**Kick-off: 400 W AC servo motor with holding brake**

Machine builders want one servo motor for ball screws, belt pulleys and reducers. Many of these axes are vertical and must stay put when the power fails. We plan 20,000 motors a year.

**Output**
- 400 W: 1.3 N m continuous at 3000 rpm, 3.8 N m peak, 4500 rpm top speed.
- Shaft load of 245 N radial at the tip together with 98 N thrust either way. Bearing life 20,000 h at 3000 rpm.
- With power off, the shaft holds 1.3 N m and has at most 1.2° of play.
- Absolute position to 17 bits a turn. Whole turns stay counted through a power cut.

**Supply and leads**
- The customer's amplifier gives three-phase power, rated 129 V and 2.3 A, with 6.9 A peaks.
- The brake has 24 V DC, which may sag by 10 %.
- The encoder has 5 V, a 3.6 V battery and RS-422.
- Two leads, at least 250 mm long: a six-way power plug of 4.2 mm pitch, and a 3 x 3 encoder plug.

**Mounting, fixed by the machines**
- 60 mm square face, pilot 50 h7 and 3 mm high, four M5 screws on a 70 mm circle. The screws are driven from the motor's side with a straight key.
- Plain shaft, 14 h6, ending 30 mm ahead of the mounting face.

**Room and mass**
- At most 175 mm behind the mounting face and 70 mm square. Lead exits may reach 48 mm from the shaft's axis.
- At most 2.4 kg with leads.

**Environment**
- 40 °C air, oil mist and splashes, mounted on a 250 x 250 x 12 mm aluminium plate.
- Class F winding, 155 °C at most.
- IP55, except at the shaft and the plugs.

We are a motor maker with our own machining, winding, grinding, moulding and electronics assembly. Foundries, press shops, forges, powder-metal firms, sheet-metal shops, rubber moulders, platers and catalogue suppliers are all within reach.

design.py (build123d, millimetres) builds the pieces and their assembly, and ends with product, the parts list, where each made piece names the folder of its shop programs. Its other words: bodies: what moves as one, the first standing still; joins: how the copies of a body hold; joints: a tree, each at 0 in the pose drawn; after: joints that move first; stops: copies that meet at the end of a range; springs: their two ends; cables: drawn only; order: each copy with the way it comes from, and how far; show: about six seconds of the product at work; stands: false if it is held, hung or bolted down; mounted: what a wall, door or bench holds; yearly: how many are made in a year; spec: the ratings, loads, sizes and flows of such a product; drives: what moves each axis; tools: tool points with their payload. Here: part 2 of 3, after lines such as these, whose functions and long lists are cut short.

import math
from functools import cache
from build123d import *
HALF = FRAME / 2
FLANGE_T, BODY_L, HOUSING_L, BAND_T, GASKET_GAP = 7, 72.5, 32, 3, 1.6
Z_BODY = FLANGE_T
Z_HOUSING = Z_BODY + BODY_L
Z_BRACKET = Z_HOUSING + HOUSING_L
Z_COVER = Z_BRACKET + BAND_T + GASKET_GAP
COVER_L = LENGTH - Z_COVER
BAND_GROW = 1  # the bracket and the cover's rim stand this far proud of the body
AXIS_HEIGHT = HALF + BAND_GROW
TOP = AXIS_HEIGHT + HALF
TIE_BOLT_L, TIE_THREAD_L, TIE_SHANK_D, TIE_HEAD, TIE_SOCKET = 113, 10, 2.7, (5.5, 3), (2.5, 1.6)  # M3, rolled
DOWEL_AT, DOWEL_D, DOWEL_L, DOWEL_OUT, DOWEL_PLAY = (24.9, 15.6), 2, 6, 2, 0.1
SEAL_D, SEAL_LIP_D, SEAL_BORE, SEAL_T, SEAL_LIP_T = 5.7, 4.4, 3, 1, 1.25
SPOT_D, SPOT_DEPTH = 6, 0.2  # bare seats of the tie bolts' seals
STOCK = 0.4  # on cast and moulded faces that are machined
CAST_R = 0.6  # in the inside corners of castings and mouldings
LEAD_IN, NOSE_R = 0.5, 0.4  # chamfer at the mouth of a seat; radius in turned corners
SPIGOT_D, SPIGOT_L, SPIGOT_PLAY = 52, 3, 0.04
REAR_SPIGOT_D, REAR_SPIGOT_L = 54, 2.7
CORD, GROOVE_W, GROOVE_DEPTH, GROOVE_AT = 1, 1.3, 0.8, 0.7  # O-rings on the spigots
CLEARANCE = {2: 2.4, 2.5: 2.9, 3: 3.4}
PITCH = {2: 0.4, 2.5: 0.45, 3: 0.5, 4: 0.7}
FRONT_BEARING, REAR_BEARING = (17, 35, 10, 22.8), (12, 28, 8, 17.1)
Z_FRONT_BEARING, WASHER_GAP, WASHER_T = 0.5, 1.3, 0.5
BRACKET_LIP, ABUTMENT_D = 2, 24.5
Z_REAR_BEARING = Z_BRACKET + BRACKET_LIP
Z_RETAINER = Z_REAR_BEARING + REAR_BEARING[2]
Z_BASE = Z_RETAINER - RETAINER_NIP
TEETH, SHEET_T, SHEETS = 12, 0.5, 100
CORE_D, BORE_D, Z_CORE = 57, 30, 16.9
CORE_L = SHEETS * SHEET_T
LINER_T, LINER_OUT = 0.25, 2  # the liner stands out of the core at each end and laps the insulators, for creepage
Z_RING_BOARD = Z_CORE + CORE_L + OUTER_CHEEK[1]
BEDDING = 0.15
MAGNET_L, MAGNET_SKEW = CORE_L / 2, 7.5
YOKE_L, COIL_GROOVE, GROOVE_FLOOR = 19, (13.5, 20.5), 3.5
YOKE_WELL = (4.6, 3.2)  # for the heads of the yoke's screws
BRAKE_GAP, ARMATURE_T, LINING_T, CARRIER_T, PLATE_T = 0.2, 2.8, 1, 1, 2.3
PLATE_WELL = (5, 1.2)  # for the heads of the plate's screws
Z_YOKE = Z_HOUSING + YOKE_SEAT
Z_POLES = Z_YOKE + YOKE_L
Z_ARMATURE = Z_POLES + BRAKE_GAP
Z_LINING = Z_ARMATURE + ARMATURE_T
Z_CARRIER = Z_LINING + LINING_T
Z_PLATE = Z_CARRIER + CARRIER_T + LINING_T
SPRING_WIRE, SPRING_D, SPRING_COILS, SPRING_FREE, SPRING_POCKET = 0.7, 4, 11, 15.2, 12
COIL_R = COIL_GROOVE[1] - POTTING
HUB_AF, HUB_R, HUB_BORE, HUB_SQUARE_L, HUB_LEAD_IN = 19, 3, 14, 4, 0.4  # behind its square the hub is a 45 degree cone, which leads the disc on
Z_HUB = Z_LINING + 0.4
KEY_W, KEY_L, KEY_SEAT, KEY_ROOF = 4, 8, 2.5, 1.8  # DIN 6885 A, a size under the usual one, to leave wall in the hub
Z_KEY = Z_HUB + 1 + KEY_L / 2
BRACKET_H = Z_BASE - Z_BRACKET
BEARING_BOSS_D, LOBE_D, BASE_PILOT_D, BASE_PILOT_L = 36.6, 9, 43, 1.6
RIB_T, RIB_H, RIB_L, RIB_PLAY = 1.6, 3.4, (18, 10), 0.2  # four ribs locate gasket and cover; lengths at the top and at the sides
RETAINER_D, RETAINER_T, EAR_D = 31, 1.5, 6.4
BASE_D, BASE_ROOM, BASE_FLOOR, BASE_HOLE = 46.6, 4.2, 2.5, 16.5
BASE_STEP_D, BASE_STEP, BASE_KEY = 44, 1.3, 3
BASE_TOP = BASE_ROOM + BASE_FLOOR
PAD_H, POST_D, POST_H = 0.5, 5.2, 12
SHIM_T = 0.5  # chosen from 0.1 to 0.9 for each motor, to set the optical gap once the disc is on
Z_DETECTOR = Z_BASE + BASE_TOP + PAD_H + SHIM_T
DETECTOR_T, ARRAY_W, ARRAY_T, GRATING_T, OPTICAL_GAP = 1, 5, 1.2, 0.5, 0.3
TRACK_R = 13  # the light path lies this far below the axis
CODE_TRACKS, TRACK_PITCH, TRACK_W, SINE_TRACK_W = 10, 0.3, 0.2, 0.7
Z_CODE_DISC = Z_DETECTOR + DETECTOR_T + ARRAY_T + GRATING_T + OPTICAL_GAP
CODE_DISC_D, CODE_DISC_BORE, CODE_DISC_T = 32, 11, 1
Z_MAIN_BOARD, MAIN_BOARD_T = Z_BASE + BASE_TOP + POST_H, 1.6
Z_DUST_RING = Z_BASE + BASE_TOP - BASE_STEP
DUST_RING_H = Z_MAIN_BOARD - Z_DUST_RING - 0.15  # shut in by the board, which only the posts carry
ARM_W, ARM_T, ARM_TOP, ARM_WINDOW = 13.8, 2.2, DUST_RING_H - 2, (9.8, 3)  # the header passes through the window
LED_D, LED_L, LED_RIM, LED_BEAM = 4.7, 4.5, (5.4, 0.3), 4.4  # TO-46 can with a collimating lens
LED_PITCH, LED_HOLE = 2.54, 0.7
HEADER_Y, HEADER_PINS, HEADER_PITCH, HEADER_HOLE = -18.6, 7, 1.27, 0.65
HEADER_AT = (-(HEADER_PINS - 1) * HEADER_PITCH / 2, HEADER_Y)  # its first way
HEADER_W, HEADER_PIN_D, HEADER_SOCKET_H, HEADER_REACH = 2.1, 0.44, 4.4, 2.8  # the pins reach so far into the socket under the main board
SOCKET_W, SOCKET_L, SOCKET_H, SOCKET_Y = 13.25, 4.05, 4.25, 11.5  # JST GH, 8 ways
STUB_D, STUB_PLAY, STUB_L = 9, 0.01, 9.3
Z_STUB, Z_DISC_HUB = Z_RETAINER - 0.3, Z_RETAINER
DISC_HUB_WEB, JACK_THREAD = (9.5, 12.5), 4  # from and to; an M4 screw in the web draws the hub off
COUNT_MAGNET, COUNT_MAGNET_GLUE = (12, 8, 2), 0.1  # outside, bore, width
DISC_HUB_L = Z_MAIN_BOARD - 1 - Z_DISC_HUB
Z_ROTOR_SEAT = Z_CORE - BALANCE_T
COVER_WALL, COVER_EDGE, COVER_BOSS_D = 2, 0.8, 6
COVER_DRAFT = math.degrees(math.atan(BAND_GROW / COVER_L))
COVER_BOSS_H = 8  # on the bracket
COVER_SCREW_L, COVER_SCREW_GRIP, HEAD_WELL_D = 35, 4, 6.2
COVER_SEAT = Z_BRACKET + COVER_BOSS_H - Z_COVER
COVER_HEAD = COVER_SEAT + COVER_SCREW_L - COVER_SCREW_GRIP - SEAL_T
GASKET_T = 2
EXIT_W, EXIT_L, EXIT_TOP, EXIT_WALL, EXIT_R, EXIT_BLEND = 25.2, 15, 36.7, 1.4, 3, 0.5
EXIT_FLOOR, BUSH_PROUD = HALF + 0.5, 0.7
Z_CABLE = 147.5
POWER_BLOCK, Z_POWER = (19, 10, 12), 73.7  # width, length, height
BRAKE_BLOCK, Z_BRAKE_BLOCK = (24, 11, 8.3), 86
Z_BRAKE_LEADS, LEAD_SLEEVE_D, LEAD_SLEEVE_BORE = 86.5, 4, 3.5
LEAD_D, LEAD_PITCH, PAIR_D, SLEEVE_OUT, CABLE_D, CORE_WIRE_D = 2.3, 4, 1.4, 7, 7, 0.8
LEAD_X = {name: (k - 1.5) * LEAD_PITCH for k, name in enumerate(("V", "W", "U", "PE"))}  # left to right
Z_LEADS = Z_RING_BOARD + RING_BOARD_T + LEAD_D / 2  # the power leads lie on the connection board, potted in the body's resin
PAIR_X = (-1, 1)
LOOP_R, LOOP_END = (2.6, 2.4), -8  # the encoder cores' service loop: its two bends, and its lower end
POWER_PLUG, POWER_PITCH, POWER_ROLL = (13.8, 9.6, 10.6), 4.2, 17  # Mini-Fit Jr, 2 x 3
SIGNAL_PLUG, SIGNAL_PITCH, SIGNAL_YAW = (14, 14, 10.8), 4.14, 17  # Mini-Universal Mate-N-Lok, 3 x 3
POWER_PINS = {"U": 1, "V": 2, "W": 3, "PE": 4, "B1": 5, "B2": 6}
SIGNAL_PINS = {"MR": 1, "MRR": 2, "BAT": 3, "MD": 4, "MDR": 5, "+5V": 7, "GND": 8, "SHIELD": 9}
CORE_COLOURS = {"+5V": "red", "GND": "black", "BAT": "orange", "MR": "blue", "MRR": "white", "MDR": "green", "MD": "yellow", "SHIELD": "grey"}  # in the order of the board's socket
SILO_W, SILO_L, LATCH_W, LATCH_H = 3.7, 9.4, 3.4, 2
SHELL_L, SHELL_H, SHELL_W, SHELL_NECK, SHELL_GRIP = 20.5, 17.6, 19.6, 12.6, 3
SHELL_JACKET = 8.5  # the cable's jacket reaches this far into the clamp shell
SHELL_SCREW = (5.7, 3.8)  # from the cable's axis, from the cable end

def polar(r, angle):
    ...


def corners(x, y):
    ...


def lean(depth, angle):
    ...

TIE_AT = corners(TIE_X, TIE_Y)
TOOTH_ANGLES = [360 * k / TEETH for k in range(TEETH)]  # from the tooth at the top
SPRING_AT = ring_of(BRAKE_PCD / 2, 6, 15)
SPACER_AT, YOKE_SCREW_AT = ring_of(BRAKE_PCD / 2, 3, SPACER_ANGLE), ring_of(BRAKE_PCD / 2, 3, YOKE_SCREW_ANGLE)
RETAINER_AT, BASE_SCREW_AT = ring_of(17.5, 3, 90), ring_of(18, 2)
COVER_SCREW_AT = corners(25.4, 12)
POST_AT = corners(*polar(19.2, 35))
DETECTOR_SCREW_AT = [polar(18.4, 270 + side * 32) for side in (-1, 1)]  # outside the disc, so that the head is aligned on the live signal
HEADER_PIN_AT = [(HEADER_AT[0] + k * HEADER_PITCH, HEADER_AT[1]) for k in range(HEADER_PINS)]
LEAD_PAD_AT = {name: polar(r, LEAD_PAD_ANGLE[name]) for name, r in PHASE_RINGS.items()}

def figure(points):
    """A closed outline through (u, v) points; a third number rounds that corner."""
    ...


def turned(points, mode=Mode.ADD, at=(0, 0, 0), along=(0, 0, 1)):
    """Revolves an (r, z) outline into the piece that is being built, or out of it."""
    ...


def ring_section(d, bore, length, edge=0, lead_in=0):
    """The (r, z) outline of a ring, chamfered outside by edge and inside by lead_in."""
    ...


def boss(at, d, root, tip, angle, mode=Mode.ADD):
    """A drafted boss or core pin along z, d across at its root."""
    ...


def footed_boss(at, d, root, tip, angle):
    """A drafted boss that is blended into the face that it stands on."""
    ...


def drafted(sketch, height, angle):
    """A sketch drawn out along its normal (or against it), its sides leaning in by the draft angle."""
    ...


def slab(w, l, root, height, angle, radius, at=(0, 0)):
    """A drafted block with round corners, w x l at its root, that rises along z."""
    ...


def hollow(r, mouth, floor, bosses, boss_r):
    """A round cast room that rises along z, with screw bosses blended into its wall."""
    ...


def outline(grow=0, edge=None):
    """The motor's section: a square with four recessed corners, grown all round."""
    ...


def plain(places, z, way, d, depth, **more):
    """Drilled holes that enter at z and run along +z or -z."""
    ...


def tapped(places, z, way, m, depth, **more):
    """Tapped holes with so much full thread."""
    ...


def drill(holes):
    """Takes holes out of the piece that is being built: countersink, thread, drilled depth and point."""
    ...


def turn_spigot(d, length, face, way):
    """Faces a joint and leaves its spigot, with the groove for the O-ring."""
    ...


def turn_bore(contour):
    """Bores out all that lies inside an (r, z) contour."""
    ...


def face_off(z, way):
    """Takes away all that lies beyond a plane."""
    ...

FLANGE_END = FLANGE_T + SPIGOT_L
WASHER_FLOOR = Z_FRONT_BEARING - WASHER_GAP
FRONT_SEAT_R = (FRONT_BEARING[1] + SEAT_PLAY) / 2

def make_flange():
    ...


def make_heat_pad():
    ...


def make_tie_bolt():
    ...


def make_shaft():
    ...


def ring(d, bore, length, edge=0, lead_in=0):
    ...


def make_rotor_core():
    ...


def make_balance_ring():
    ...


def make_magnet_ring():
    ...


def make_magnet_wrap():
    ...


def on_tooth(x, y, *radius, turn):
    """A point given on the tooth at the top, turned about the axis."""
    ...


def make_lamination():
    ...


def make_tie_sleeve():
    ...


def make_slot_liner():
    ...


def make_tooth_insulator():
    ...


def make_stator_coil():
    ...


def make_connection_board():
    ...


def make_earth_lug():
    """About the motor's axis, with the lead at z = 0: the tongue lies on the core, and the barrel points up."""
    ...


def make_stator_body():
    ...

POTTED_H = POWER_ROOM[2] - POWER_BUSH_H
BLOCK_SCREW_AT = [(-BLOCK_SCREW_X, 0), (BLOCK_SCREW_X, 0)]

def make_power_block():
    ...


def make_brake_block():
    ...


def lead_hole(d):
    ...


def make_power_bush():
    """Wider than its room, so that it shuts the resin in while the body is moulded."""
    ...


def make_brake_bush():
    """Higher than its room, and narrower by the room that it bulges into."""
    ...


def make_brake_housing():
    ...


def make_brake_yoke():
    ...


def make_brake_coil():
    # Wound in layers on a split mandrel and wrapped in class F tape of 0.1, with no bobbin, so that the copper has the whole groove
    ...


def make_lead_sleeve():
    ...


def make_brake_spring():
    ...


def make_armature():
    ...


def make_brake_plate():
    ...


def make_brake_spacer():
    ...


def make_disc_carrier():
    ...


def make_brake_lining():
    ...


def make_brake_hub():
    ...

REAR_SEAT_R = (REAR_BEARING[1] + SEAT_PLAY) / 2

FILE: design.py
BRACKET_BORE = [(REAR_SEAT_R + LEAD_IN, BRACKET_H), (REAR_SEAT_R, BRACKET_H - LEAD_IN), (REAR_SEAT_R, BRACKET_LIP, NOSE_R), (ABUTMENT_D / 2, BRACKET_LIP), (ABUTMENT_D / 2, -0.5)]
BASE_PILOT = [(BASE_PILOT_D / 2 - 0.32, BRACKET_H), (BASE_PILOT_D / 2 - 0.02, BRACKET_H - 0.3), (BASE_PILOT_D / 2 - 0.02, COVER_BOSS_H, NOSE_R), (HALF + 2, COVER_BOSS_H)]
BRACKET_HOLES = [
    *plain(TIE_AT, BAND_T, -1, CLEARANCE[3], BAND_T + 0.3),
    *tapped(RETAINER_AT + BASE_SCREW_AT, BRACKET_H, -1, 2.5, 6.3),
    *tapped(COVER_SCREW_AT, COVER_BOSS_H, -1, 3, COVER_SCREW_GRIP + 0.8),
]
BRACKET_DOWEL_HOLE = plain([DOWEL_AT], 0, 1, DOWEL_D + DOWEL_PLAY, DOWEL_OUT + 0.3, flat=True, countersink=DOWEL_D + 0.6)
RIB_OUT = HALF + BAND_GROW - COVER_WALL - RIB_PLAY


@cache
def bracket_casting():
    nose, wall, top, seat = -REAR_SPIGOT_L - STOCK, REAR_SPIGOT_D / 2 - 2.5, BRACKET_H + STOCK, REAR_SEAT_R - STOCK
    with BuildPart() as casting:
        add(drafted(Pos(0, 0, -STOCK) * outline(BAND_GROW + 0.1), BAND_T + STOCK, 3))
        with BuildSketch(Plane.XY.offset(BAND_T), mode=Mode.PRIVATE) as hub:  # the bearing boss, with three lobes for five screws
            Circle(BEARING_BOSS_D / 2)
            with Locations(RETAINER_AT[0]):
                Circle(LOBE_D / 2)
            for a, b in zip(RETAINER_AT[1:], BASE_SCREW_AT[::-1]):
                SlotCenterPoint((Vector(a) + Vector(b)) / 2, b, LOBE_D)
            fillet([v for v in hub.vertices() if math.hypot(v.X, v.Y) < BEARING_BOSS_D / 2 + 0.1 and abs(v.Y) > 1], 1.5)
        add(drafted(hub.sketch, top - BAND_T, 2))
        for side in (-1, 1):
            add(slab(RIB_L[0], RIB_T, BAND_T, RIB_H, 2, 0.5, (0, side * (RIB_OUT - RIB_T / 2))))
            add(slab(RIB_T, RIB_L[1], BAND_T, RIB_H, 2, 0.5, (side * (RIB_OUT - RIB_T / 2 - 0.1), 0)))
        band = casting.faces().filter_by(Plane.XY).filter_by_position(Axis.Z, BAND_T - 0.01, BAND_T + 0.01)[0]
        fillet([edge for root in band.inner_wires() for edge in root.edges()], CAST_R)
        footed_boss((0, 0), REAR_SPIGOT_D + 3 * STOCK, -STOCK, nose, 3)
        turn_bore([(wall, nose), (wall - lean(-nose, 5), 0, 0.8), (ABUTMENT_D / 2 - 1, 0)])
        for at in COVER_SCREW_AT:
            footed_boss(at, COVER_BOSS_D + 0.2, BAND_T, COVER_BOSS_H + STOCK, 2)
        turn_bore([(seat, top), (seat - STOCK, BRACKET_LIP + STOCK, 0.8), (ABUTMENT_D / 2 - STOCK, BRACKET_LIP + STOCK), (ABUTMENT_D / 2 - 1.5 * STOCK, -STOCK)])
    return casting.part


def make_rear_bracket():
    with BuildPart() as bracket:
        add(bracket_casting())
        turn_spigot(REAR_SPIGOT_D, REAR_SPIGOT_L, 0, -1)
        turned([(0, BRACKET_H), *BASE_PILOT, (BASE_PILOT[-1][0], BRACKET_H + 1), (0, BRACKET_H + 1)], Mode.SUBTRACT)
        turn_bore(BRACKET_BORE)
        drill(plain(TIE_AT, BAND_T, -1, SPOT_D, SPOT_DEPTH, flat=True))
        drill(BRACKET_HOLES + BRACKET_DOWEL_HOLE)
    return bracket.part


def retainer_outline():
    """A triangle of three round ears with blunt sides: (x, y, radius) corners."""
    ear = math.hypot(*RETAINER_AT[0])
    nose, foot = ear + EAR_D / 2, math.sqrt((RETAINER_D / 2) ** 2 - (EAR_D / 2) ** 2)
    side = [(EAR_D / 2, foot, 1), (EAR_D / 2, nose, EAR_D / 2 - 0.2), (-EAR_D / 2, nose, EAR_D / 2 - 0.2), (-EAR_D / 2, foot, 1)]
    rim = RETAINER_D / 2 / math.cos(math.radians(18))
    return [p for k in range(3) for p in [on_tooth(*q, turn=120 * k) for q in side] + [(*polar(rim, 90 + 120 * k + a), RETAINER_D / 2 - 2) for a in (42, 78)]]


def make_bearing_retainer():
    with BuildPart() as retainer:
        with BuildSketch():
            add(figure(retainer_outline()))
            Circle(ABUTMENT_D / 2, mode=Mode.SUBTRACT)
            with Locations(*RETAINER_AT):
                Circle(CLEARANCE[2.5] / 2, mode=Mode.SUBTRACT)
        extrude(amount=RETAINER_T)
    return retainer.part


# ---- Encoder
BASE_SKIRT = 0.1 - BASE_PILOT_L
BASE_BORE = [(BASE_PILOT_D / 2 + 0.3, BASE_SKIRT), (BASE_PILOT_D / 2, BASE_SKIRT + 0.3), (BASE_PILOT_D / 2, 0, NOSE_R), (RETAINER_D / 2 - 1, 0)]
BASE_HOLES = [
    *plain(BASE_SCREW_AT, BASE_TOP, -1, CLEARANCE[2.5], BASE_TOP + 0.5),
    *tapped(DETECTOR_SCREW_AT, BASE_TOP + PAD_H, -1, 2, BASE_FLOOR + PAD_H + 1),
    *tapped(POST_AT, BASE_TOP + POST_H, -1, 2, 4.2),
]


@cache
def base_casting():
    skirt, shoulder, inside = BASE_SKIRT - STOCK, BASE_TOP - BASE_STEP, BASE_PILOT_D / 2 - 0.3
    with BuildPart() as casting:
        turned([(0, skirt), (BASE_D / 2 + lean(shoulder - skirt, 2), skirt), (BASE_D / 2, shoulder), (BASE_STEP_D / 2, shoulder), (BASE_STEP_D / 2 - 0.1, BASE_TOP),
                (BASE_HOLE / 2 + 0.2, BASE_TOP), (BASE_HOLE / 2, BASE_ROOM), (0, BASE_ROOM)])
        add(hollow(inside, skirt, BASE_ROOM, [(x + math.copysign(0.9, x), y) for x, y in BASE_SCREW_AT], 3.1), mode=Mode.SUBTRACT)  # leaves two feet
        for at in DETECTOR_SCREW_AT:
            footed_boss(at, 4.6, BASE_TOP, BASE_TOP + PAD_H + STOCK, 5)
        for at in POST_AT:
            boss(at, POST_D, BASE_TOP - 0.5, BASE_TOP + POST_H + STOCK, 1.7)
        add(slab(BASE_KEY, 2, shoulder - 0.3, BASE_STEP + 0.3, 3, 0.4, (0, BASE_D / 2 - 1.1)))  # clocks the dust ring
    return casting.part


def make_encoder_base():
    with BuildPart() as base:
        add(base_casting())
        face_off(BASE_SKIRT, -1)
        face_off(BASE_TOP + POST_H, 1)
        turn_bore(BASE_BORE)
        with Locations(*[(*at, BASE_TOP + PAD_H) for at in DETECTOR_SCREW_AT]):
            Cylinder(3, 2 * STOCK, align=(Align.CENTER, Align.CENTER, Align.MIN), mode=Mode.SUBTRACT)
        drill(BASE_HOLES)
    return base.part


DISC_SEAT, MAGNET_SEAT = Z_CODE_DISC - Z_DISC_HUB, DISC_HUB_L - COUNT_MAGNET[2]
DISC_HUB_D, DISC_FLANGE_D, DISC_FLANGE_T, HEAD_ROOM_D = 15, 18, 1.5, 6
DISC_SEAT_R, MAGNET_SEAT_R = CODE_DISC_BORE / 2 - BEDDING, COUNT_MAGNET[1] / 2 - COUNT_MAGNET_GLUE
DISC_HUB_FRONT = [(DISC_HUB_D / 2 - 0.3, 0), (DISC_HUB_D / 2, 0.3), (DISC_HUB_D / 2, DISC_SEAT - DISC_FLANGE_T, 0.2), (DISC_FLANGE_D / 2, DISC_SEAT - DISC_FLANGE_T)]
DISC_HUB_REAR = [(MAGNET_SEAT_R - 0.3, DISC_HUB_L), (MAGNET_SEAT_R, DISC_HUB_L - 0.3), (MAGNET_SEAT_R, MAGNET_SEAT, 0.2),
                 (DISC_SEAT_R - 0.3, MAGNET_SEAT), (DISC_SEAT_R, MAGNET_SEAT - 0.3), (DISC_SEAT_R, DISC_SEAT, 0.2), (DISC_FLANGE_D / 2, DISC_SEAT)]
DISC_HUB_BORE = [(STUB_D / 2 + 0.3, 0), (STUB_D / 2, 0.3), (STUB_D / 2, DISC_HUB_WEB[0], 0.2), (JACK_THREAD / 2, DISC_HUB_WEB[0])]


def make_disc_hub():
    with BuildPart() as hub:
        turned([*DISC_HUB_FRONT, *DISC_HUB_REAR[::-1], (HEAD_ROOM_D / 2, DISC_HUB_L), (HEAD_ROOM_D / 2, DISC_HUB_WEB[1]), (JACK_THREAD / 2, DISC_HUB_WEB[1]), *DISC_HUB_BORE[::-1]])
    return hub.part


def make_code_disc():
    first = TRACK_R - (CODE_TRACKS * TRACK_PITCH + SINE_TRACK_W) / 2
    with BuildPart() as disc:
        add(ring(CODE_DISC_D, CODE_DISC_BORE, CODE_DISC_T, 0, 0.15))
        for track in range(CODE_TRACKS + 1):
            r, w, count = first + TRACK_PITCH * track, TRACK_W if track < CODE_TRACKS else SINE_TRACK_W, 2 ** max(track - 1, 0)
            etch = [(r, 0), (r + w, 0), (r + w, 0.05), (r, 0.05)]
            if track < 6:
                window = revolve(Rot(90, 0, 0) * figure(etch), Axis.Z, 180 / count, mode=Mode.PRIVATE)
                with PolarLocations(0, count, 180 / 2 ** track):
                    add(window, mode=Mode.SUBTRACT)
            else:
                turned(etch, Mode.SUBTRACT)
    return disc.part


def make_count_magnet():
    return ring(*COUNT_MAGNET, 0.15, 0.15)


DETECTOR_OUTLINE = [(-12.8, -8.6, 1), (12.8, -8.6, 1), (12.8, -17.3, 1), (7.5, -20.3, 1), (-7.5, -20.3, 1), (-12.8, -17.3, 1)]
BOARD_HOLE, DETECTOR_HOLE = 2.2, 2.5  # the detector has room to be aligned


def make_detector_board():
    with BuildPart() as board:
        with BuildSketch():
            add(figure(DETECTOR_OUTLINE))
            with Locations(*DETECTOR_SCREW_AT):
                Circle(DETECTOR_HOLE / 2, mode=Mode.SUBTRACT)
            with Locations(*HEADER_PIN_AT):
                Circle(HEADER_HOLE / 2, mode=Mode.SUBTRACT)
        extrude(amount=DETECTOR_T)
    return board.part


def make_main_board():
    with BuildPart() as board:
        with BuildSketch():
            Circle(BASE_D / 2)
            with Locations(*POST_AT):
                Circle(BOARD_HOLE / 2, mode=Mode.SUBTRACT)
            with Locations(*HEADER_PIN_AT):
                Circle(HEADER_HOLE / 2, mode=Mode.SUBTRACT)
            with Locations((0, -TRACK_R)), GridLocations(LED_PITCH, 0, 2, 1):
                Circle(LED_HOLE / 2, mode=Mode.SUBTRACT)
        extrude(amount=MAIN_BOARD_T)
    return board.part


def tile(w, t):
    with BuildPart() as piece:
        Box(w, w, t, align=(Align.CENTER, Align.CENTER, Align.MIN))
    return piece.part


def make_photodiode_array():
    return tile(ARRAY_W, ARRAY_T)


def make_grating():
    return tile(ARRAY_W - 0.5, GRATING_T)


def header_strip(height, pins):
    """A connector's body on z = 0, its first way on the axis, with pins (from, to) along z."""
    with BuildPart() as strip:
        with Locations(((HEADER_PINS - 1) * HEADER_PITCH / 2, 0, 0)):
            Box(HEADER_PINS * HEADER_PITCH, HEADER_W, height, align=(Align.CENTER, Align.CENTER, Align.MIN))
        with Locations(*[(k * HEADER_PITCH, 0, pins[0]) for k in range(HEADER_PINS)]):
            Cylinder(HEADER_PIN_D / 2, pins[1] - pins[0], align=(Align.CENTER, Align.CENTER, Align.MIN))
    return strip.part


def make_board_header():
    return header_strip(2.5, (-DETECTOR_T - 0.3, Z_MAIN_BOARD - HEADER_SOCKET_H + HEADER_REACH - Z_DETECTOR - DETECTOR_T))


def make_header_socket():
    with BuildPart() as socket:
        add(header_strip(HEADER_SOCKET_H, (HEADER_SOCKET_H, HEADER_SOCKET_H + MAIN_BOARD_T + 0.8)))
        with Locations(*[Pos(k * HEADER_PITCH, 0, 0) * Rot(180, 0, 0) for k in range(HEADER_PINS)]):
            Hole(HEADER_PIN_D / 2, HEADER_REACH + 0.8)
    return socket.part


def make_dust_ring():
    inner, outer = BASE_STEP_D / 2 + 0.05, BASE_D / 2
    low, high = lean(ARM_TOP, 0.6), lean(DUST_RING_H - ARM_TOP, 1)
    with BuildPart() as dust_ring:
        turned([(inner + low, 0), (outer - low, 0), (outer, ARM_TOP), (outer - high, DUST_RING_H), (inner + high, DUST_RING_H), (inner, ARM_TOP)])
        with BuildSketch(Plane.XY.offset(ARM_TOP)):  # the LED's arm
            with Locations((0, LED_RIM[0] / 2 + 1 - TRACK_R)):
                RectangleRounded(ARM_W, HALF, 2, align=(Align.CENTER, Align.MAX))
            Circle((inner + outer) / 2, mode=Mode.INTERSECT)
            with Locations((0, HEADER_Y)):
                RectangleRounded(*ARM_WINDOW, 0.4, mode=Mode.SUBTRACT)
            with Locations((0, -TRACK_R)):
                Circle(LED_D / 2 + 0.05, mode=Mode.SUBTRACT)
        extrude(amount=-ARM_T)
        with Locations((0, inner, 0)):
            Box(BASE_KEY + 0.2, 4, 2 * (BASE_STEP + 0.1), mode=Mode.SUBTRACT)
    return dust_ring.part


def make_led():
    with BuildPart() as led:
        rim, lens = LED_RIM[0] / 2, LED_BEAM / 2
        turned([(0, 0), (rim, 0), (rim, LED_RIM[1]), (LED_D / 2, LED_RIM[1]), (LED_D / 2, LED_L - 1), (lens, LED_L - 1), (lens - 1, LED_L, 2), (0, LED_L)])
        with GridLocations(LED_PITCH, 0, 2, 1):
            Cylinder(0.22, 4.5, align=(Align.CENTER, Align.CENTER, Align.MAX))
    return led.part


BOARD_PLUG = (10.4, 5.6, 3.2)  # width, length, height
PLUG_DEPTH, PLUG_LEVEL = 3.2, SOCKET_H / 2
PLUG_Y = SOCKET_Y + SOCKET_L / 2 - PLUG_DEPTH  # its nose
CORE_X = [(3.5 - k) * 1.25 for k in range(8)]


def board_plug_section(play=0.0):
    """Keyed by the two corners that are cut off."""
    x, z = BOARD_PLUG[0] / 2 + play, BOARD_PLUG[2] / 2 + play
    return Plane((0, 0, PLUG_LEVEL), x_dir=(-1, 0, 0), z_dir=(0, 1, 0)) * figure([(-x, -z), (x, -z), (x, z - 0.8), (x - 0.8, z), (0.8 - x, z), (-x, z - 0.8)])


def make_board_socket():
    with BuildPart() as socket:
        Box(SOCKET_W, SOCKET_L, SOCKET_H, align=(Align.CENTER, Align.CENTER, Align.MIN))
        extrude(Pos(0, PLUG_Y - SOCKET_Y, 0) * board_plug_section(-0.015), amount=PLUG_DEPTH, mode=Mode.SUBTRACT)
    return socket.part


def make_board_plug():
    with BuildPart() as plug:
        extrude(board_plug_section(), amount=BOARD_PLUG[1])
        with Locations(*[Pos(x, BOARD_PLUG[1], PLUG_LEVEL) * Rot(-90, 0, 0) for x in CORE_X]):
            Hole(CORE_WIRE_D / 2 + 0.05, 2)
    return plug.part


# ---- Encoder cover
EXIT_FRONT, CABLE_AT = COVER_L - EXIT_L, Z_CABLE - Z_COVER


def exit_outline(inset, level):
    """The cable exit's plan at a height over the axis, drawn in by inset."""
    x, front, rear = EXIT_W / 2 - inset, EXIT_FRONT + inset, COVER_L - inset
    plan = figure([(-x, -front, 0.6), (-x, -rear, EXIT_R - inset), (x, -rear, EXIT_R - inset), (x, -front, 0.6)])
    return Plane((0, level, 0), x_dir=(1, 0, 0), z_dir=(0, 1, 0)) * plan


@cache
def cover_room():
    """The inside of the cover, less its four screw lugs."""
    x, y = COVER_SCREW_AT[0]
    with BuildPart() as inside:
        add(drafted(outline(BAND_GROW - COVER_WALL, 1.8), COVER_L - COVER_WALL, COVER_DRAFT))
        fillet(inside.edges().group_by(Axis.Z)[-1], CAST_R)
        for size, root, tip in ((COVER_BOSS_D, COVER_L, COVER_SEAT), (HEAD_WELL_D + 3, COVER_L, COVER_HEAD - COVER_WALL)):
            r = size / 2 + lean(root - tip, 0.6)
            for sx, sy in corners(1, 1):
                with Locations(Pos(sx * (x + 7 - r), sy * (y + 7 - r), root) * Rot(180, 0, 0)):
                    add(slab(14, 14, 0, root - tip, 0.6, r), mode=Mode.SUBTRACT)
    return inside.part


def cover_pins(way):
    """The core pins of the four screw holes, from inside (-1) or from outside (1)."""
    middle = (COVER_SEAT + COVER_HEAD) / 2
    with BuildPart() as pins:
        for at in COVER_SCREW_AT:
            boss(at, 3.2, middle, COVER_HEAD if way > 0 else COVER_SEAT, -0.6)
            if way > 0:
                boss(at, HEAD_WELL_D - 0.2, COVER_HEAD, COVER_L, -0.8)
    return pins.part


@cache
def make_encoder_cover():
    with BuildPart() as cover:
        add(drafted(outline(BAND_GROW), COVER_L, COVER_DRAFT))
        fillet(cover.edges().group_by(Axis.Z)[-1], COVER_EDGE)
        add(drafted(exit_outline(0, HALF - 1), EXIT_TOP - HALF + 1, 0.8))
        fillet(cover.edges().group_by(Axis.Y)[-1], EXIT_BLEND)
        root = HALF + BAND_GROW - lean(EXIT_FRONT, COVER_DRAFT)
        with BuildSketch(Plane.YZ):  # a blend runs along the foot of the exit's front
            blend = [(-0.3, -1), (lean(1, COVER_DRAFT), -1), (0, 0, EXIT_BLEND), (1, 0.05), (-0.3, 0.5)]
            add(figure([(root + y, EXIT_FRONT + z, *radius) for y, z, *radius in blend]))
        extrude(amount=EXIT_W / 2 - 0.6, both=True)
        add(cover_room(), mode=Mode.SUBTRACT)
        for way in (-1, 1):
            add(cover_pins(way), mode=Mode.SUBTRACT)
        add(drafted(exit_outline(EXIT_WALL, EXIT_TOP), EXIT_FLOOR - EXIT_TOP, 0.8), mode=Mode.SUBTRACT)
        with Locations(Pos(0, EXIT_FLOOR, CABLE_AT) * Rot(-90, 0, 0)):
            Hole(CABLE_D / 2 + 0.2, 2 * COVER_WALL)
    return cover.part


def make_cable_bush():
    height = EXIT_TOP + BUSH_PROUD - EXIT_FLOOR
    with BuildPart() as cable_bush:
        add(drafted(exit_outline(EXIT_WALL - 0.1, height), -height, 0.8))
        with Locations(Pos(0, height, CABLE_AT) * Rot(-90, 0, 0)):
            Hole(lead_hole(CABLE_D) / 2)
    return cable_bush.part


def make_cover_gasket():
    with BuildPart() as gasket:
        with BuildSketch():
            add(outline(BAND_GROW - 0.3))
            add(outline(BAND_GROW - COVER_WALL - 0.1, 1.8), mode=Mode.SUBTRACT)
        extrude(amount=GASKET_T)
    return gasket.part


# ---- Bought parts
def screw(kind, m, length):
    """The origin lies under the head, and the shank points to -z."""
    head, high = {"cap": ({2.5: 4.5, 3: 5.5}[max(m, 2.5)], m), "pan": {2: (4, 1.6), 2.2: (4.2, 1.8), 2.5: (5, 2.1), 3: (5.6, 2.4)}[m], "button": (4.7, 1.4)}[kind]
    crown = {"cap": 0.1 * m, "pan": 0.55 * high, "button": 0.8 * high}[kind]
    with BuildPart() as piece:
        turned([(0, -length), (0.38 * m, -length), (m / 2, 0.12 * m - length), (m / 2, 0), (head / 2, 0), (head / 2, high, crown), (0, high)])
        with BuildSketch(Plane.XY.offset(high)):
            if kind == "pan":
                Rectangle(0.55 * head, 0.12 * head)
                Rectangle(0.12 * head, 0.55 * head)
            else:
                RegularPolygon((m - 0.5 if kind == "cap" else 1.5) / 2, 6, major_radius=False)
        extrude(amount=-0.55 * high, mode=Mode.SUBTRACT)
    return piece.part


def inner_ring(bearing):
    bore, _, width, shoulder = bearing
    return ring(shoulder, bore, width, 0, 0.3)


def outer_ring(bearing):
    """With its balls and seals."""
    _, d, width, shoulder = bearing
    with BuildPart() as piece:
        turned(ring_section(d, shoulder + 0.6, width, 0.3))
        for z, way in ((0, 1), (width, -1)):
            turn_bore([(d / 2 - 2.5, z), (d / 2 - 2.5, z + way * 0.4)])
    return piece.part


def make_wave_washer():
    steps, rise = 6, (WASHER_GAP + 0.2 - WASHER_T) / 2
    with BuildPart() as washer:
        for half in range(6):
            angles = [60 * (half + k / steps) for k in range(steps + 1)]
            rims = [Edge.make_spline([Vector(*polar(r, a), rise * (1 + math.cos(math.radians(3 * a)))) for a in angles],
                                     [Vector(*polar(1, a + 90), 0) for a in (angles[0], angles[-1])]) for r in (FRONT_SEAT_R - 2.6, FRONT_SEAT_R - 0.3)]
            add(Solid.extrude(Face.make_surface_from_curves(*rims), (0, 0, WASHER_T)))
    return washer.part


def make_dowel():
    with BuildPart() as dowel:
        Cylinder(DOWEL_D / 2, DOWEL_L, align=(Align.CENTER, Align.CENTER, Align.MIN))
        chamfer(dowel.edges().filter_by(GeomType.CIRCLE), 0.2)
    return dowel.part


def make_key():
    with BuildPart() as key:
        with BuildSketch(Plane((0, 0, 0), x_dir=(0, 0, 1), z_dir=(0, 1, 0))):
            SlotOverall(KEY_L, KEY_W)
        extrude(amount=KEY_W)
    return key.part


def o_ring(spigot_d):
    with BuildPart() as piece:
        Torus((spigot_d - CORD) / 2, CORD / 2)
    return piece.part


def ways(columns, rows, pitch):
    return [((i - (columns - 1) / 2) * pitch, (j - (rows - 1) / 2) * pitch) for j in range(rows) for i in range(columns)]

def plug_housing(size, places):
    """From its wire face along z: a body, and a keyed silo for each contact."""
    w, h, l = size
    with BuildPart() as plug:
        with BuildSketch():
            RectangleRounded(w, h, 0.5)
        extrude(amount=l)
        with BuildSketch(Plane.XY.offset(l)):
            for k, at in enumerate(places):
                with Locations(at):
                    RectangleRounded(SILO_W, SILO_W, 1 if k % 2 else 0.3)
                    Circle(1.1, mode=Mode.SUBTRACT)
        extrude(amount=SILO_L)
        with Locations(*[Pos(*at, 0) * Rot(180, 0, 0) for at in places]):
            Hole(1.4, 5)
    return plug.part


POWER_WAYS, SIGNAL_WAYS, POWER_RIM = ways(3, 2, POWER_PITCH), ways(3, 3, SIGNAL_PITCH), 0.8


def make_power_plug():
    w, h, l = POWER_PLUG
    with BuildPart() as plug:
        add(plug_housing(POWER_PLUG, POWER_WAYS))
        with GridLocations(w, 0, 2, 1):
            Box(2 * POWER_RIM, h, 1.3, align=(Align.CENTER, Align.CENTER, Align.MIN))
        with BuildSketch(Plane.YZ):  # latch
            add(figure([(h / 2 + y, z) for y, z in ((-0.2, 6), (1, 6), (1, 2), (LATCH_H, 2), (LATCH_H, l + 5), (1.4, l + 6), (0.3, l + 4.5), (1, l + 4.5), (1, 8), (-0.2, 8))]))
        extrude(amount=LATCH_W / 2, both=True)
    return plug.part


def make_signal_plug():
    w, h, l = SIGNAL_PLUG
    with BuildPart() as plug:
        add(plug_housing((w, h, l + SHELL_GRIP), SIGNAL_WAYS))
        with BuildSketch():  # the rim that the clamp shell holds
            Rectangle(w + 1.2, h + 1.2)
            Rectangle(w - 1, h - 1, mode=Mode.SUBTRACT)
        extrude(amount=1.2)
    return plug.part


def make_clamp_shell():
    """One of two like halves, from the cable end along z; it lies on the -x side."""
    w, h, _ = SIGNAL_PLUG
    wide, neck, plug = SHELL_W / 2, SHELL_NECK / 2, SHELL_L - SHELL_GRIP
    with BuildPart() as shell:
        with BuildSketch(Plane.XZ):
            add(figure([(0, 0), (-neck, 0, 1), (-neck, 9, 3), (-wide, 15, 3), (-wide, SHELL_L, 0.4), (0, SHELL_L)]))
        extrude(amount=SHELL_H / 2, both=True)
        with BuildSketch(Plane.XZ):
            add(figure([(1, 7.5), (1.6 - neck, 7.5), (1.6 - neck, 10), (-w / 2, 14.5), (-w / 2, SHELL_L), (1, SHELL_L)]))
        extrude(amount=h / 2, both=True, mode=Mode.SUBTRACT)
        with Locations((0, 0, plug)):
            Box(w + 1.2, h + 1.2, 1.2, align=(Align.CENTER, Align.CENTER, Align.MIN), mode=Mode.SUBTRACT)
        Cylinder(CABLE_D / 2, 2 * plug, mode=Mode.SUBTRACT)
        with Locations(Pos(-neck, -SHELL_SCREW[0], SHELL_SCREW[1]) * Rot(0, -90, 0)):
            CounterBoreHole(1.2, 2.3, 1.6)
        with Locations(Pos(-neck, *SHELL_SCREW) * Rot(0, -90, 0)):
            CounterBoreHole(0.85, 2, 1.2)
    return shell.part


def cable_tie(d, pair):
    """A strap round a lead along z, its head at +x; with pair, it also takes in the brake wires at +y."""
    with BuildPart() as tie:
        with BuildSketch() as strap:
            for grow, mode in ((0.7, Mode.ADD), (0, Mode.SUBTRACT)):
                if pair:
                    with BuildSketch(mode=mode):
                        Circle(d / 2 + grow)
                        with Locations((0, d / 2 + PAIR_D / 2)):
                            SlotCenterToCenter(PAIR_D, PAIR_D + 0.3 + 2 * grow)
                        make_hull()
                else:
                    Circle(d / 2 + grow, mode=mode)
        extrude(strap.sketch, amount=1.25, both=True)
        with Locations((d / 2 + 0.2, 0, 0)):
            Box(2.8, 3.6, 3.6 if pair else 2.5, align=(Align.MIN, Align.CENTER, Align.CENTER))
    return tie.part


# ---- Places
MOTOR = Plane((0, 0, AXIS_HEIGHT), x_dir=(-1, 0, 0), z_dir=(0, 1, 0)).location
FLIP = Rot(0, 180, 0)


def on_axis(z, turn=0):
    return MOTOR * Pos(0, 0, z) * Rot(0, 0, turn)


def beside(at, z):
    return MOTOR * Pos(*at, z)


def spot(x, y, z):
    return beside((x, y), z).position


POWER_PLUG_AT = Plane((-6.5, 28.1, TOP + LATCH_W / 2 * math.sin(math.radians(POWER_ROLL)) + (POWER_PLUG[1] / 2 + LATCH_H) * math.cos(math.radians(POWER_ROLL))),
                      x_dir=(0, *polar(1, POWER_ROLL)), z_dir=(-1, 0, 0))
SHELL_AT = Plane((-23.8, 13.2, TOP + CABLE_D / 2 + 0.1), x_dir=(*polar(1, 90 - SIGNAL_YAW), 0), z_dir=(*polar(1, 180 - SIGNAL_YAW), 0))

SLEEVE_WAY = [Vector(p) for p in ((13.2, 72, 103), (20.5, 71, 118.5), (29, 69, 134), (42.5, 65, 147), (60.5, 60, 154), (80.7, 54, 148.3), (95.5, 48, 133), (101.5, 42, 113),
                                  (97, 37, 92.5), (81.5, 33, 78), (61, 30, 69.5), (37.5, 28, 66), (16, 27.5, 65.8), (-3.5, 27.5, 66.5))]
CABLE_WAY = [(1, 147, 79.5), (7.5, 144, 93.5), (26.5, 136, 103.5), (48.5, 123, 102.5), (66.5, 104, 93), (80.5, 82, 82), (84.5, 59, 73), (76.5, 37, 65), (56, 15, 63.2), (30, 4, 64.7), (2, 5, 64.7)]
PAIR_ROUND = {5: -20, 6: -60, 7: -90, 8: -90, 9: -90, 10: -90}  # where the brake wires lie round the sleeve at these of its points
SLEEVE_TWIST = 100  # of the four wires, from end to end
TIES = {5: 0, 10: 180}  # at these points, and which way round


def sleeve_plane(k):
    """Across the sleeve at its k-th point: z along it, y to the front, x out of the loop."""
    along = (SLEEVE_WAY[min(k + 1, len(SLEEVE_WAY) - 1)] - SLEEVE_WAY[max(k - 1, 0)]).normalized()
    return Plane(SLEEVE_WAY[k], x_dir=Vector(0, 1, 0).cross(along) * -1, z_dir=along)


def lead(d, finish, points):
    """A cable through points; a point is a place, or a place and a direction."""
    places = [Vector(p[0]) if len(tuple(p)) == 2 else Vector(p) for p in points]
    through = []
    for k, p in enumerate(points):
        before, after = places[max(k - 1, 0)], places[min(k + 1, len(places) - 1)]
        way = Vector(p[1]) if len(tuple(p)) == 2 else sum((leg.normalized() for leg in (places[k] - before, after - places[k]) if leg.length), Vector())
        through.append(["frame", [round(v, 2) for v in places[k]], [round(v, 3) for v in way.normalized()]])
    return {"d": d, "finish": finish, "through": through}


def at_sleeve(k, r=0.0, angle=0.0):
    return sleeve_plane(k).from_local_coords((*polar(r, angle), 0)), sleeve_plane(k).z_dir


UP, DOWN, LEFT, REAR, FRONT = (0, 0, 1), (0, 0, -1), (-1, 0, 0), (0, 1, 0), (0, -1, 0)


def into_power_plug(name):
    return [(POWER_PLUG_AT.from_local_coords((*POWER_WAYS[POWER_PINS[name] - 1], z)), LEFT) for z in (0, 4.5)]


def power_wire(name, finish, start, loose, angle):
    """From its terminal up through the block, twisting along the sleeve, and into the plug."""
    block = [((LEAD_X[name], Z_LEADS, z), UP) for z in (TOP + POTTED_H, TOP + POWER_BLOCK[2])]
    last = len(SLEEVE_WAY) - 1
    sleeved = [at_sleeve(k, 2.2 if k == last else 1.7, angle + SLEEVE_TWIST * k / last) for k in range(last + 1)]
    return lead(LEAD_D, finish, [*start, *block, *loose, *sleeved, *into_power_plug(name)])


def on_pad(name):
    return [(spot(*LEAD_PAD_AT[name], Z_LEADS), UP)]


def brake_wire(k):
    """From the coil up through yoke, housing and block, under both ties and into the plug."""
    x, side = PAIR_X[k], PAIR_X[k] * PAIR_D / 2
    rise = [((x, Z_BRAKE_LEADS, z), UP) for z in (AXIS_HEIGHT + COIL_R, TOP + BRAKE_BLOCK[2])]
    loose = [(x + 4.5, 85, 83), (12.5 + side, 81 - side, 100), *[(u, y - side, z) for u, y, z in ((18.5, 78, 121), (27, 74.5, 137.5), (40, 70, 149.5), (60, 64.5, 154.6))]]
    tied = [at_sleeve(point, (SLEEVE_OUT + PAIR_D) / 2 + 0.05, angle + 10 * x) for point, angle in PAIR_ROUND.items()]
    tail = [(u, y - side, z) for u, y, z in ((49, 31.5, 61), (34, 30.5, 59.6), (19.5, 31.5, 62), (9, 33.5, 64.5), (1, 34, 68.5 - x))]
    return lead(PAIR_D, "black plastic", [*rise, *loose, *tied, *tail, *into_power_plug(("B2", "B1")[k])])


def in_shell(x, y, z):
    return SHELL_AT.from_local_coords((x, y, z)), SHELL_AT.z_dir


def encoder_core(k, name):
    """One core's two bare lengths: from the plug on the main board into the jacket, and out of the jacket into the encoder plug.
    The first is a folded service loop of 75 mm, which lets the cover stand 45 mm back while the plug is mated."""
    x, z = polar(2, 180 * k / 7)
    back, level = PLUG_Y + BOARD_PLUG[1], Z_MAIN_BOARD + MAIN_BOARD_T + PLUG_LEVEL
    upper, lower = LOOP_R
    loop = [(back - 1.8, level, UP), (back + 0.5, level, UP), (back + 0.5 + upper, level + upper, REAR), (back + 0.5, level + 2 * upper, DOWN),
            (LOOP_END, level + 2 * upper, DOWN), (LOOP_END - lower, level + 2 * upper + lower, REAR), *[(y, level + 2 * (upper + lower), UP) for y in (LOOP_END, back - 2)]]
    inside = [*[(spot(CORE_X[k], y, depth), way) for y, depth, way in loop], (spot(x, JACKET_END + 1, Z_CABLE + z), UP)]
    u, v = SIGNAL_WAYS[SIGNAL_PINS[name] - 1]
    outside = [in_shell(u / 3, v / 3, SHELL_JACKET - 1), *[in_shell(u, v, SHELL_L - SHELL_GRIP + dz) for dz in (-0.5, 4.5)]]
    return [lead(CORE_WIRE_D, f"{CORE_COLOURS[name]} plastic", points) for points in (inside, outside)]


GRIP_Y = HALF + BAND_GROW - COVER_WALL - lean(CABLE_AT + CABLE_D / 2, COVER_DRAFT) - 1.25
JACKET_END = GRIP_Y - 2

if __name__ == "__main__":
    lamination, liner, insulator, coil = make_lamination(), make_slot_liner(), make_tooth_insulator(), make_stator_coil()
    magnet, balance, lining, spring, spacer = make_magnet_ring(), make_balance_ring(), make_brake_lining(), make_brake_spring(), make_brake_spacer()
    shell, tie, stator_o_ring = make_clamp_shell(), cable_tie(SLEEVE_OUT, True), o_ring(SPIGOT_D)
    tie_bolt, cover_screw, yoke_screw = make_tie_bolt(), screw("cap", 3, COVER_SCREW_L), screw("cap", 2.5, 20)
    plate_screw, long_pan, retainer_screw = screw("button", 2.5, 12), screw("pan", 2.5, 12), screw("pan", 2.5, 6)
    detector_screw, board_screw, shell_screw = screw("pan", 2, 4), screw("pan", 2, 5), screw("pan", 2.2, 9.5)
    seal_ring, seal_lip, shim = ring(SEAL_D, SEAL_LIP_D, SEAL_T), ring(SEAL_LIP_D, SEAL_BORE, SEAL_LIP_T), ring(4.5, BOARD_HOLE, SHIM_T)
    tie_seats, cover_seats = [beside(at, Z_BRACKET + BAND_T - SPOT_DEPTH) for at in TIE_AT], [beside(at, Z_COVER + COVER_HEAD) for at in COVER_SCREW_AT]
    tie_sleeve, dowel, o_ring_at = make_tie_sleeve(), make_dowel(), GROOVE_AT + GROOVE_W / 2
    assembly = Compound(children=[
        on_axis(0) * make_flange(),  # Flange-1
        on_axis(Z_BODY) * make_stator_body(),  # Stator body-1
        on_axis(Z_HOUSING) * make_brake_housing(),  # Brake housing-1
        on_axis(Z_BRACKET) * make_rear_bracket(),  # Rear bracket-1
        on_axis(Z_BRACKET + BAND_T) * make_cover_gasket(),  # Cover gasket-1
        on_axis(Z_COVER) * make_encoder_cover(),  # Encoder cover-1
        *[seat * seal_ring for seat in tie_seats + cover_seats],  # Seal ring
        *[seat * Pos(0, 0, (SEAL_T - SEAL_LIP_T) / 2) * seal_lip for seat in tie_seats + cover_seats],  # Seal lip
        *[seat * Pos(0, 0, SEAL_T) * tie_bolt for seat in tie_seats],  # Tie bolt
        *[seat * Pos(0, 0, SEAL_T) * cover_screw for seat in cover_seats],  # Cover screw
        *[on_axis(z) * stator_o_ring for z in (Z_BODY + o_ring_at, Z_HOUSING - o_ring_at)],  # Stator O-ring
        on_axis(Z_BRACKET - o_ring_at) * o_ring(REAR_SPIGOT_D),  # Bracket O-ring-1
        *[beside(DOWEL_AT, z) * dowel for z in (Z_BODY + DOWEL_OUT - DOWEL_L, Z_HOUSING - DOWEL_OUT, Z_BRACKET + DOWEL_OUT - DOWEL_L)],  # Dowel
        on_axis(FLANGE_END) * make_heat_pad(),  # Heat pad-1
        *[on_axis(Z_CORE + k * SHEET_T) * lamination for k in range(SHEETS)],  # Lamination
        *[beside(at, Z_BODY) * tie_sleeve for at in TIE_AT],  # Tie sleeve
        *[on_axis(Z_CORE - LINER_OUT, turn) * liner for turn in TOOTH_ANGLES],  # Slot liner
        *[on_axis(Z_CORE, turn) * FLIP * insulator for turn in TOOTH_ANGLES],  # Tooth insulator
        *[on_axis(Z_CORE + CORE_L, turn) * insulator for turn in TOOTH_ANGLES],  # Tooth insulator
        *[on_axis(Z_CORE, turn) * coil for turn in TOOTH_ANGLES],  # Stator coil
        on_axis(Z_RING_BOARD) * make_connection_board(),  # Connection board-1
        on_axis(Z_LEADS) * make_earth_lug(),  # Earth lug-1
        Pos(0, Z_POWER, TOP + POTTED_H) * make_power_bush(),  # Power bush-1
        Pos(0, Z_POWER, TOP) * make_power_block(),  # Power block-1
        on_axis(0) * make_shaft(),  # Shaft-1
        on_axis(Z_CORE) * make_rotor_core(),  # Rotor core-1
        *[on_axis(Z_CORE + k * MAGNET_L, k * MAGNET_SKEW) * magnet for k in range(2)],  # Magnet ring
        on_axis(Z_CORE) * make_magnet_wrap(),  # Magnet wrap-1
        *[on_axis(z) * balance for z in (Z_ROTOR_SEAT, Z_CORE + CORE_L)],  # Balance ring
        on_axis(WASHER_FLOOR - 0.1) * make_wave_washer(),  # Wave washer-1
        on_axis(Z_FRONT_BEARING) * inner_ring(FRONT_BEARING),  # Front bearing inner-1
        on_axis(Z_FRONT_BEARING) * outer_ring(FRONT_BEARING),  # Front bearing outer-1
        on_axis(Z_REAR_BEARING) * inner_ring(REAR_BEARING),  # Rear bearing inner-1
        on_axis(Z_REAR_BEARING) * outer_ring(REAR_BEARING),  # Rear bearing outer-1
        on_axis(Z_RETAINER) * make_bearing_retainer(),  # Bearing retainer-1
        *[beside(at, Z_RETAINER + RETAINER_T) * retainer_screw for at in RETAINER_AT],  # Retainer screw
        on_axis(Z_YOKE) * make_brake_yoke(),  # Brake yoke-1
        on_axis(Z_YOKE + GROOVE_FLOOR) * make_brake_coil(),  # Brake coil-1
        *[beside(at, Z_POLES - SPRING_POCKET) * spring for at in SPRING_AT],  # Brake spring
        *[beside(at, Z_POLES) * spacer for at in SPACER_AT],  # Brake spacer
        on_axis(Z_ARMATURE) * make_armature(),  # Armature-1
        on_axis(Z_CARRIER) * make_disc_carrier(),  # Disc carrier-1
        *[on_axis(z) * lining for z in (Z_LINING, Z_CARRIER + CARRIER_T)],  # Brake lining
        on_axis(Z_PLATE) * make_brake_plate(),  # Brake plate-1
        *[beside(at, Z_PLATE + PLATE_T - PLATE_WELL[1]) * plate_screw for at in SPACER_AT],  # Plate screw
        *[beside(at, Z_POLES - YOKE_WELL[1]) * yoke_screw for at in YOKE_SCREW_AT],  # Yoke screw
        on_axis(Z_HUB) * make_brake_hub(),  # Brake hub-1
        beside((0, HUB_BORE / 2 - KEY_SEAT), Z_KEY) * make_key(),  # Key-1
        beside((0, HALF), Z_BRAKE_LEADS) * Rot(90, 0, 0) * make_lead_sleeve(),  # Lead sleeve-1
        Pos(0, Z_BRAKE_BLOCK, TOP) * make_brake_bush(),  # Brake bush-1
        Pos(0, Z_BRAKE_BLOCK, TOP) * make_brake_block(),  # Brake block-1
        *[Pos(x, Z_BRAKE_BLOCK, TOP + BRAKE_BLOCK[2]) * long_pan for x, _ in BLOCK_SCREW_AT],  # Block screw
        on_axis(Z_BASE) * make_encoder_base(),  # Encoder base-1
        *[beside(at, Z_BASE + BASE_TOP) * long_pan for at in BASE_SCREW_AT],  # Base screw
        *[beside(at, Z_DETECTOR - SHIM_T) * shim for at in DETECTOR_SCREW_AT],  # Detector shim
        on_axis(Z_DETECTOR) * make_detector_board(),  # Detector board-1
        beside((0, -TRACK_R), Z_DETECTOR + DETECTOR_T) * make_photodiode_array(),  # Photodiode array-1
        beside((0, -TRACK_R), Z_DETECTOR + DETECTOR_T + ARRAY_T) * make_grating(),  # Grating-1
        beside(HEADER_AT, Z_DETECTOR + DETECTOR_T) * make_board_header(),  # Board header-1
        *[beside(at, Z_DETECTOR + DETECTOR_T) * detector_screw for at in DETECTOR_SCREW_AT],  # Detector screw
        on_axis(Z_DISC_HUB) * make_disc_hub(),  # Disc hub-1
        on_axis(Z_CODE_DISC) * make_code_disc(),  # Code disc-1
        on_axis(Z_DISC_HUB + MAGNET_SEAT) * make_count_magnet(),  # Count magnet-1
        on_axis(Z_DISC_HUB + DISC_HUB_WEB[1]) * screw("cap", 3, 10),  # Hub screw-1
        on_axis(Z_DUST_RING) * make_dust_ring(),  # Dust ring-1
        beside((0, -TRACK_R), Z_DUST_RING + ARM_TOP + LED_RIM[1]) * FLIP * make_led(),  # LED-1
        on_axis(Z_MAIN_BOARD) * make_main_board(),  # Main board-1
        beside(HEADER_AT, Z_MAIN_BOARD - HEADER_SOCKET_H) * make_header_socket(),  # Header socket-1
        *[beside(at, Z_MAIN_BOARD + MAIN_BOARD_T) * board_screw for at in POST_AT],  # Board screw
        beside((0, SOCKET_Y), Z_MAIN_BOARD + MAIN_BOARD_T) * make_board_socket(),  # Board socket-1
        beside((0, PLUG_Y), Z_MAIN_BOARD + MAIN_BOARD_T) * make_board_plug(),  # Board plug-1
        beside((0, EXIT_FLOOR), Z_COVER) * make_cable_bush(),  # Cable bush-1
        beside((0, GRIP_Y), Z_CABLE) * Rot(90, 0, 0) * cable_tie(CABLE_D, False),  # Cable grip-1
        POWER_PLUG_AT.location * make_power_plug(),  # Power plug-1
        *[sleeve_plane(k).location * Rot(0, 0, PAIR_ROUND[k]) * Rot(flip, 0, -90) * tie for k, flip in TIES.items()],  # Cable tie
        SHELL_AT.location * Pos(0, 0, SHELL_L - SHELL_GRIP) * make_signal_plug(),  # Encoder plug-1
        *[SHELL_AT.location * Rot(0, 0, turn) * shell for turn in (0, 180)],  # Clamp shell
        *[SHELL_AT.location * Rot(0, 0, turn) * Pos(1.6 - SHELL_NECK / 2, -SHELL_SCREW[0], SHELL_SCREW[1]) * Rot(0, -90, 0) * shell_screw for turn in (0, 180)],  # Shell screw
    ])


def copies(name, count, first=1):
    return [f"{name}-{k}" for k in range(first, first + count)]


def made(name, material, finish, **more):
    return {name: {"folder": name.lower().replace(" ", "_"), "material": material, "finish": finish, **more}}


def bought(name, what, finish=None, material=None, grams=None, **more):
    words = {"bought": what, "finish": finish, "material": material, "grams": grams, **more}
    return {name: {word: value for word, value in words.items() if value is not None}}


def put(names, way=None, travel=None, **more):
    return {"put": [names] if isinstance(names, str) else names, **({"from": way, "travel": travel} if way else {}), **more}


POTTED = [*copies("Lamination", SHEETS), *copies("Tie sleeve", 4), *copies("Slot liner", TEETH), *copies("Tooth insulator", 2 * TEETH), *copies("Stator coil", TEETH),
          "Connection board-1", "Earth lug-1", "Power bush-1", "Power block-1"]
CENTRE = (0, 0, AXIS_HEIGHT)
CASE_BLACK, GLOSS_BLACK = "#1c1c1e plastic", "#1c1c1e paint"

product = {
    "name": "400 W AC servo motor with holding brake",
    "yearly": 20000,
    "pieces": {
        **made("Flange", "aluminium A380", "aluminium", threads=[{"male": False, "d": 3, "pitch": PITCH[3], "from": [*at, 0], "to": [*at, FLANGE_T]} for at in TIE_AT]),
        **made("Stator body", "bakelite", CASE_BLACK),
        **made("Brake housing", "aluminium A380", GLOSS_BLACK),
        **made("Rear bracket", "aluminium A380", GLOSS_BLACK),
        **made("Cover gasket", "rubber NBR", "black rubber"),
        **made("Encoder cover", "PBT-GF30 V0", CASE_BLACK),
        **made("Tie bolt", "bolt steel 23MnB4", "blackened steel", threads=[{"male": True, "d": 3, "pitch": PITCH[3], "from": [0, 0, TIE_THREAD_L - TIE_BOLT_L], "to": [0, 0, -TIE_BOLT_L]}]),
        **made("Tie sleeve", "mild steel S235", "steel"),
        **made("Heat pad", "silicone", "grey rubber"),
        **made("Lamination", "electrical steel M400-50A", "steel"),
        **made("Slot liner", "PET", "white plastic"),
        **made("Tooth insulator", "PBT-GF30 V0", "#e8e2cc plastic"),
        **made("Connection board", "FR4", "green"),
        **made("Power bush", "rubber NBR", "black rubber"),
        **made("Power block", "PBT-GF30 V0", CASE_BLACK),
        **made("Shaft", "steel C45", "steel"),
        **made("Rotor core", "steel C45", "steel"),
        **made("Balance ring", "brass C360", "brass"),
        **made("Bearing retainer", "steel DC01", "zinc steel"),
        **made("Brake yoke", "mild steel S235", "zinc steel"),
        **made("Brake spring", "spring steel", "steel"),
        **made("Brake spacer", "cold-heading steel C10C", "steel"),
        **made("Armature", "mild steel S235", "nickel"),
        **made("Disc carrier", "stainless steel 430", "stainless steel"),
        **made("Brake lining", "bakelite", "#4a3b2c plastic"),
        **made("Brake plate", "mild steel S235", "nickel"),
        **made("Brake hub", "sintered steel", "steel"),
        **made("Brake bush", "rubber NBR", "black rubber"),
        **made("Brake block", "PBT-GF30 V0", CASE_BLACK),
        **made("Encoder base", "aluminium A380", "aluminium"),
        **made("Detector board", "FR4", "green"),
        **made("Disc hub", "aluminium 6061-T6", "aluminium"),
        **made("Dust ring", "PBT-GF30 V0", CASE_BLACK),
        **made("Main board", "FR4", "green"),
        **made("Cable bush", "rubber NBR", "black rubber"),
        **bought("Stator coil", "enamelled copper wire 0.5 mm class F, 60 turns, 0.66 ohm", "copper", "copper", 13),
        **bought("Brake coil", "enamelled copper wire 0.224 mm class F, 1570 turns, taped, brake coil 24 V 7.9 W 73 ohm", "copper", "copper", 60),
        **bought("Lead sleeve", "silicone glass sleeving 3.5 mm bore, cut to length", "white rubber", "silicone", 0.05),
        **bought("Magnet ring", "NdFeB ring magnet N42SH 28.8 x 23.3 x 25, 8 poles", "nickel", "steel", 42),
        **bought("Magnet wrap", "glass tape 0.2 mm with epoxy", "#c9b77a plastic", "fabric", 1.6),
        **bought("Front bearing inner", "BEARING 6003"),
        **bought("Front bearing outer", "BEARING 6003"),
        **bought("Rear bearing inner", "BEARING 6001"),
        **bought("Rear bearing outer", "BEARING 6001"),
        **bought("Wave washer", "wave washer 34.4 x 29.8 x 0.5, 2.1 high, 70 N/mm, for a 35 mm bearing", "blackened steel", "spring steel", 0.9, flexible=True),
        **bought("Dowel", f"ISO2338 {DOWEL_D}x{DOWEL_L}"),
        **bought("Key", "parallel key DIN 6885 A 4 x 4 x 8", "steel", "steel C45", 0.9),
        **bought("Stator O-ring", "ORING 50x1"),
        **bought("Bracket O-ring", "ORING 52x1"),
        **bought("Seal ring", "bonded seal M3, 3 x 5.7 x 1, steel with an NBR lip", "zinc steel", "mild steel S235", 0.08),
        **bought("Seal lip", "bonded seal M3, 3 x 5.7 x 1, steel with an NBR lip", "black rubber", "rubber NBR", 0.01),
        **bought("Cover screw", f"ISO4762 M3x{COVER_SCREW_L}", "blackened steel"),
        **bought("Yoke screw", "ISO4762 M2.5x20"),
        **bought("Plate screw", "ISO7380 M2.5x12"),
        **bought("Retainer screw", "ISO7045 M2.5x6"),
        **bought("Base screw", "ISO7045 M2.5x12"),
        **bought("Block screw", "ISO7045 M2.5x12", "blackened steel"),
        **bought("Detector screw", "ISO7045 M2x4"),
        **bought("Board screw", "ISO7045 M2x5"),
        **bought("Hub screw", "ISO4762 M3x10"),
        **bought("Shell screw", "TAPPING 2.2x9.5", "zinc steel"),
        **bought("Earth lug", "weld-on flag terminal for 0.75 mm2 earth wire", "nickel", "steel DC01", 0.3),
        **bought("Code disc", "glass code disc 32 x 11 x 1, chromium pattern of 10 Gray code tracks and a sine track of 512 periods, 17 bit", "clear", "glass", 1.8),
        **bought("Grating", "glass grating 4.5 x 4.5 x 0.5", "clear", "glass", 0.03),
        **bought("Photodiode array", "photodiode array with amplifiers, sine and cosine outputs and a shift register for 10 code tracks, 3.3 V 10 mA, 5 x 5 package",
                 "black plastic", "PPS-GF40", 0.06),
        **bought("Count magnet", "ferrite ring magnet 12 x 8 x 2, 2 poles", "dark grey plastic", "ceramic", 0.6),
        **bought("LED", "infrared LED 850 nm 20 mA in a TO-46 can, with a collimating lens: beam 4.4 mm, 2 degrees", "nickel", "steel", 0.3),
        **bought("Board header", "board-to-board connector, pin header of 7 ways, 1.27 mm pitch, 1 A", "black plastic", "PBT-GF30", 0.2),
        **bought("Header socket", "board-to-board connector, socket of 7 ways, 1.27 mm pitch, 4.4 high, 1 A", "black plastic", "PBT-GF30", 0.1),
        **bought("Detector shim", "shim washer 2.2 x 4.5, from a set of 0.1 to 0.9", "stainless steel", "stainless steel 304", 0.05),
        **bought("Board socket", "socket JST GH SM08B-GHS-TB, 8 ways, 1 A", "#efe9d6 plastic", "PA6", 0.3),
        **bought("Board plug", "plug JST GH GHR-08V-S, 8 ways, 1 A", "white plastic", "PBT-GF30", 0.2),
        **bought("Power plug", "plug Mini-Fit Jr 5557-06R, 6 ways, 600 V 9 A", "#e3dab2 plastic", "PA6", 3),
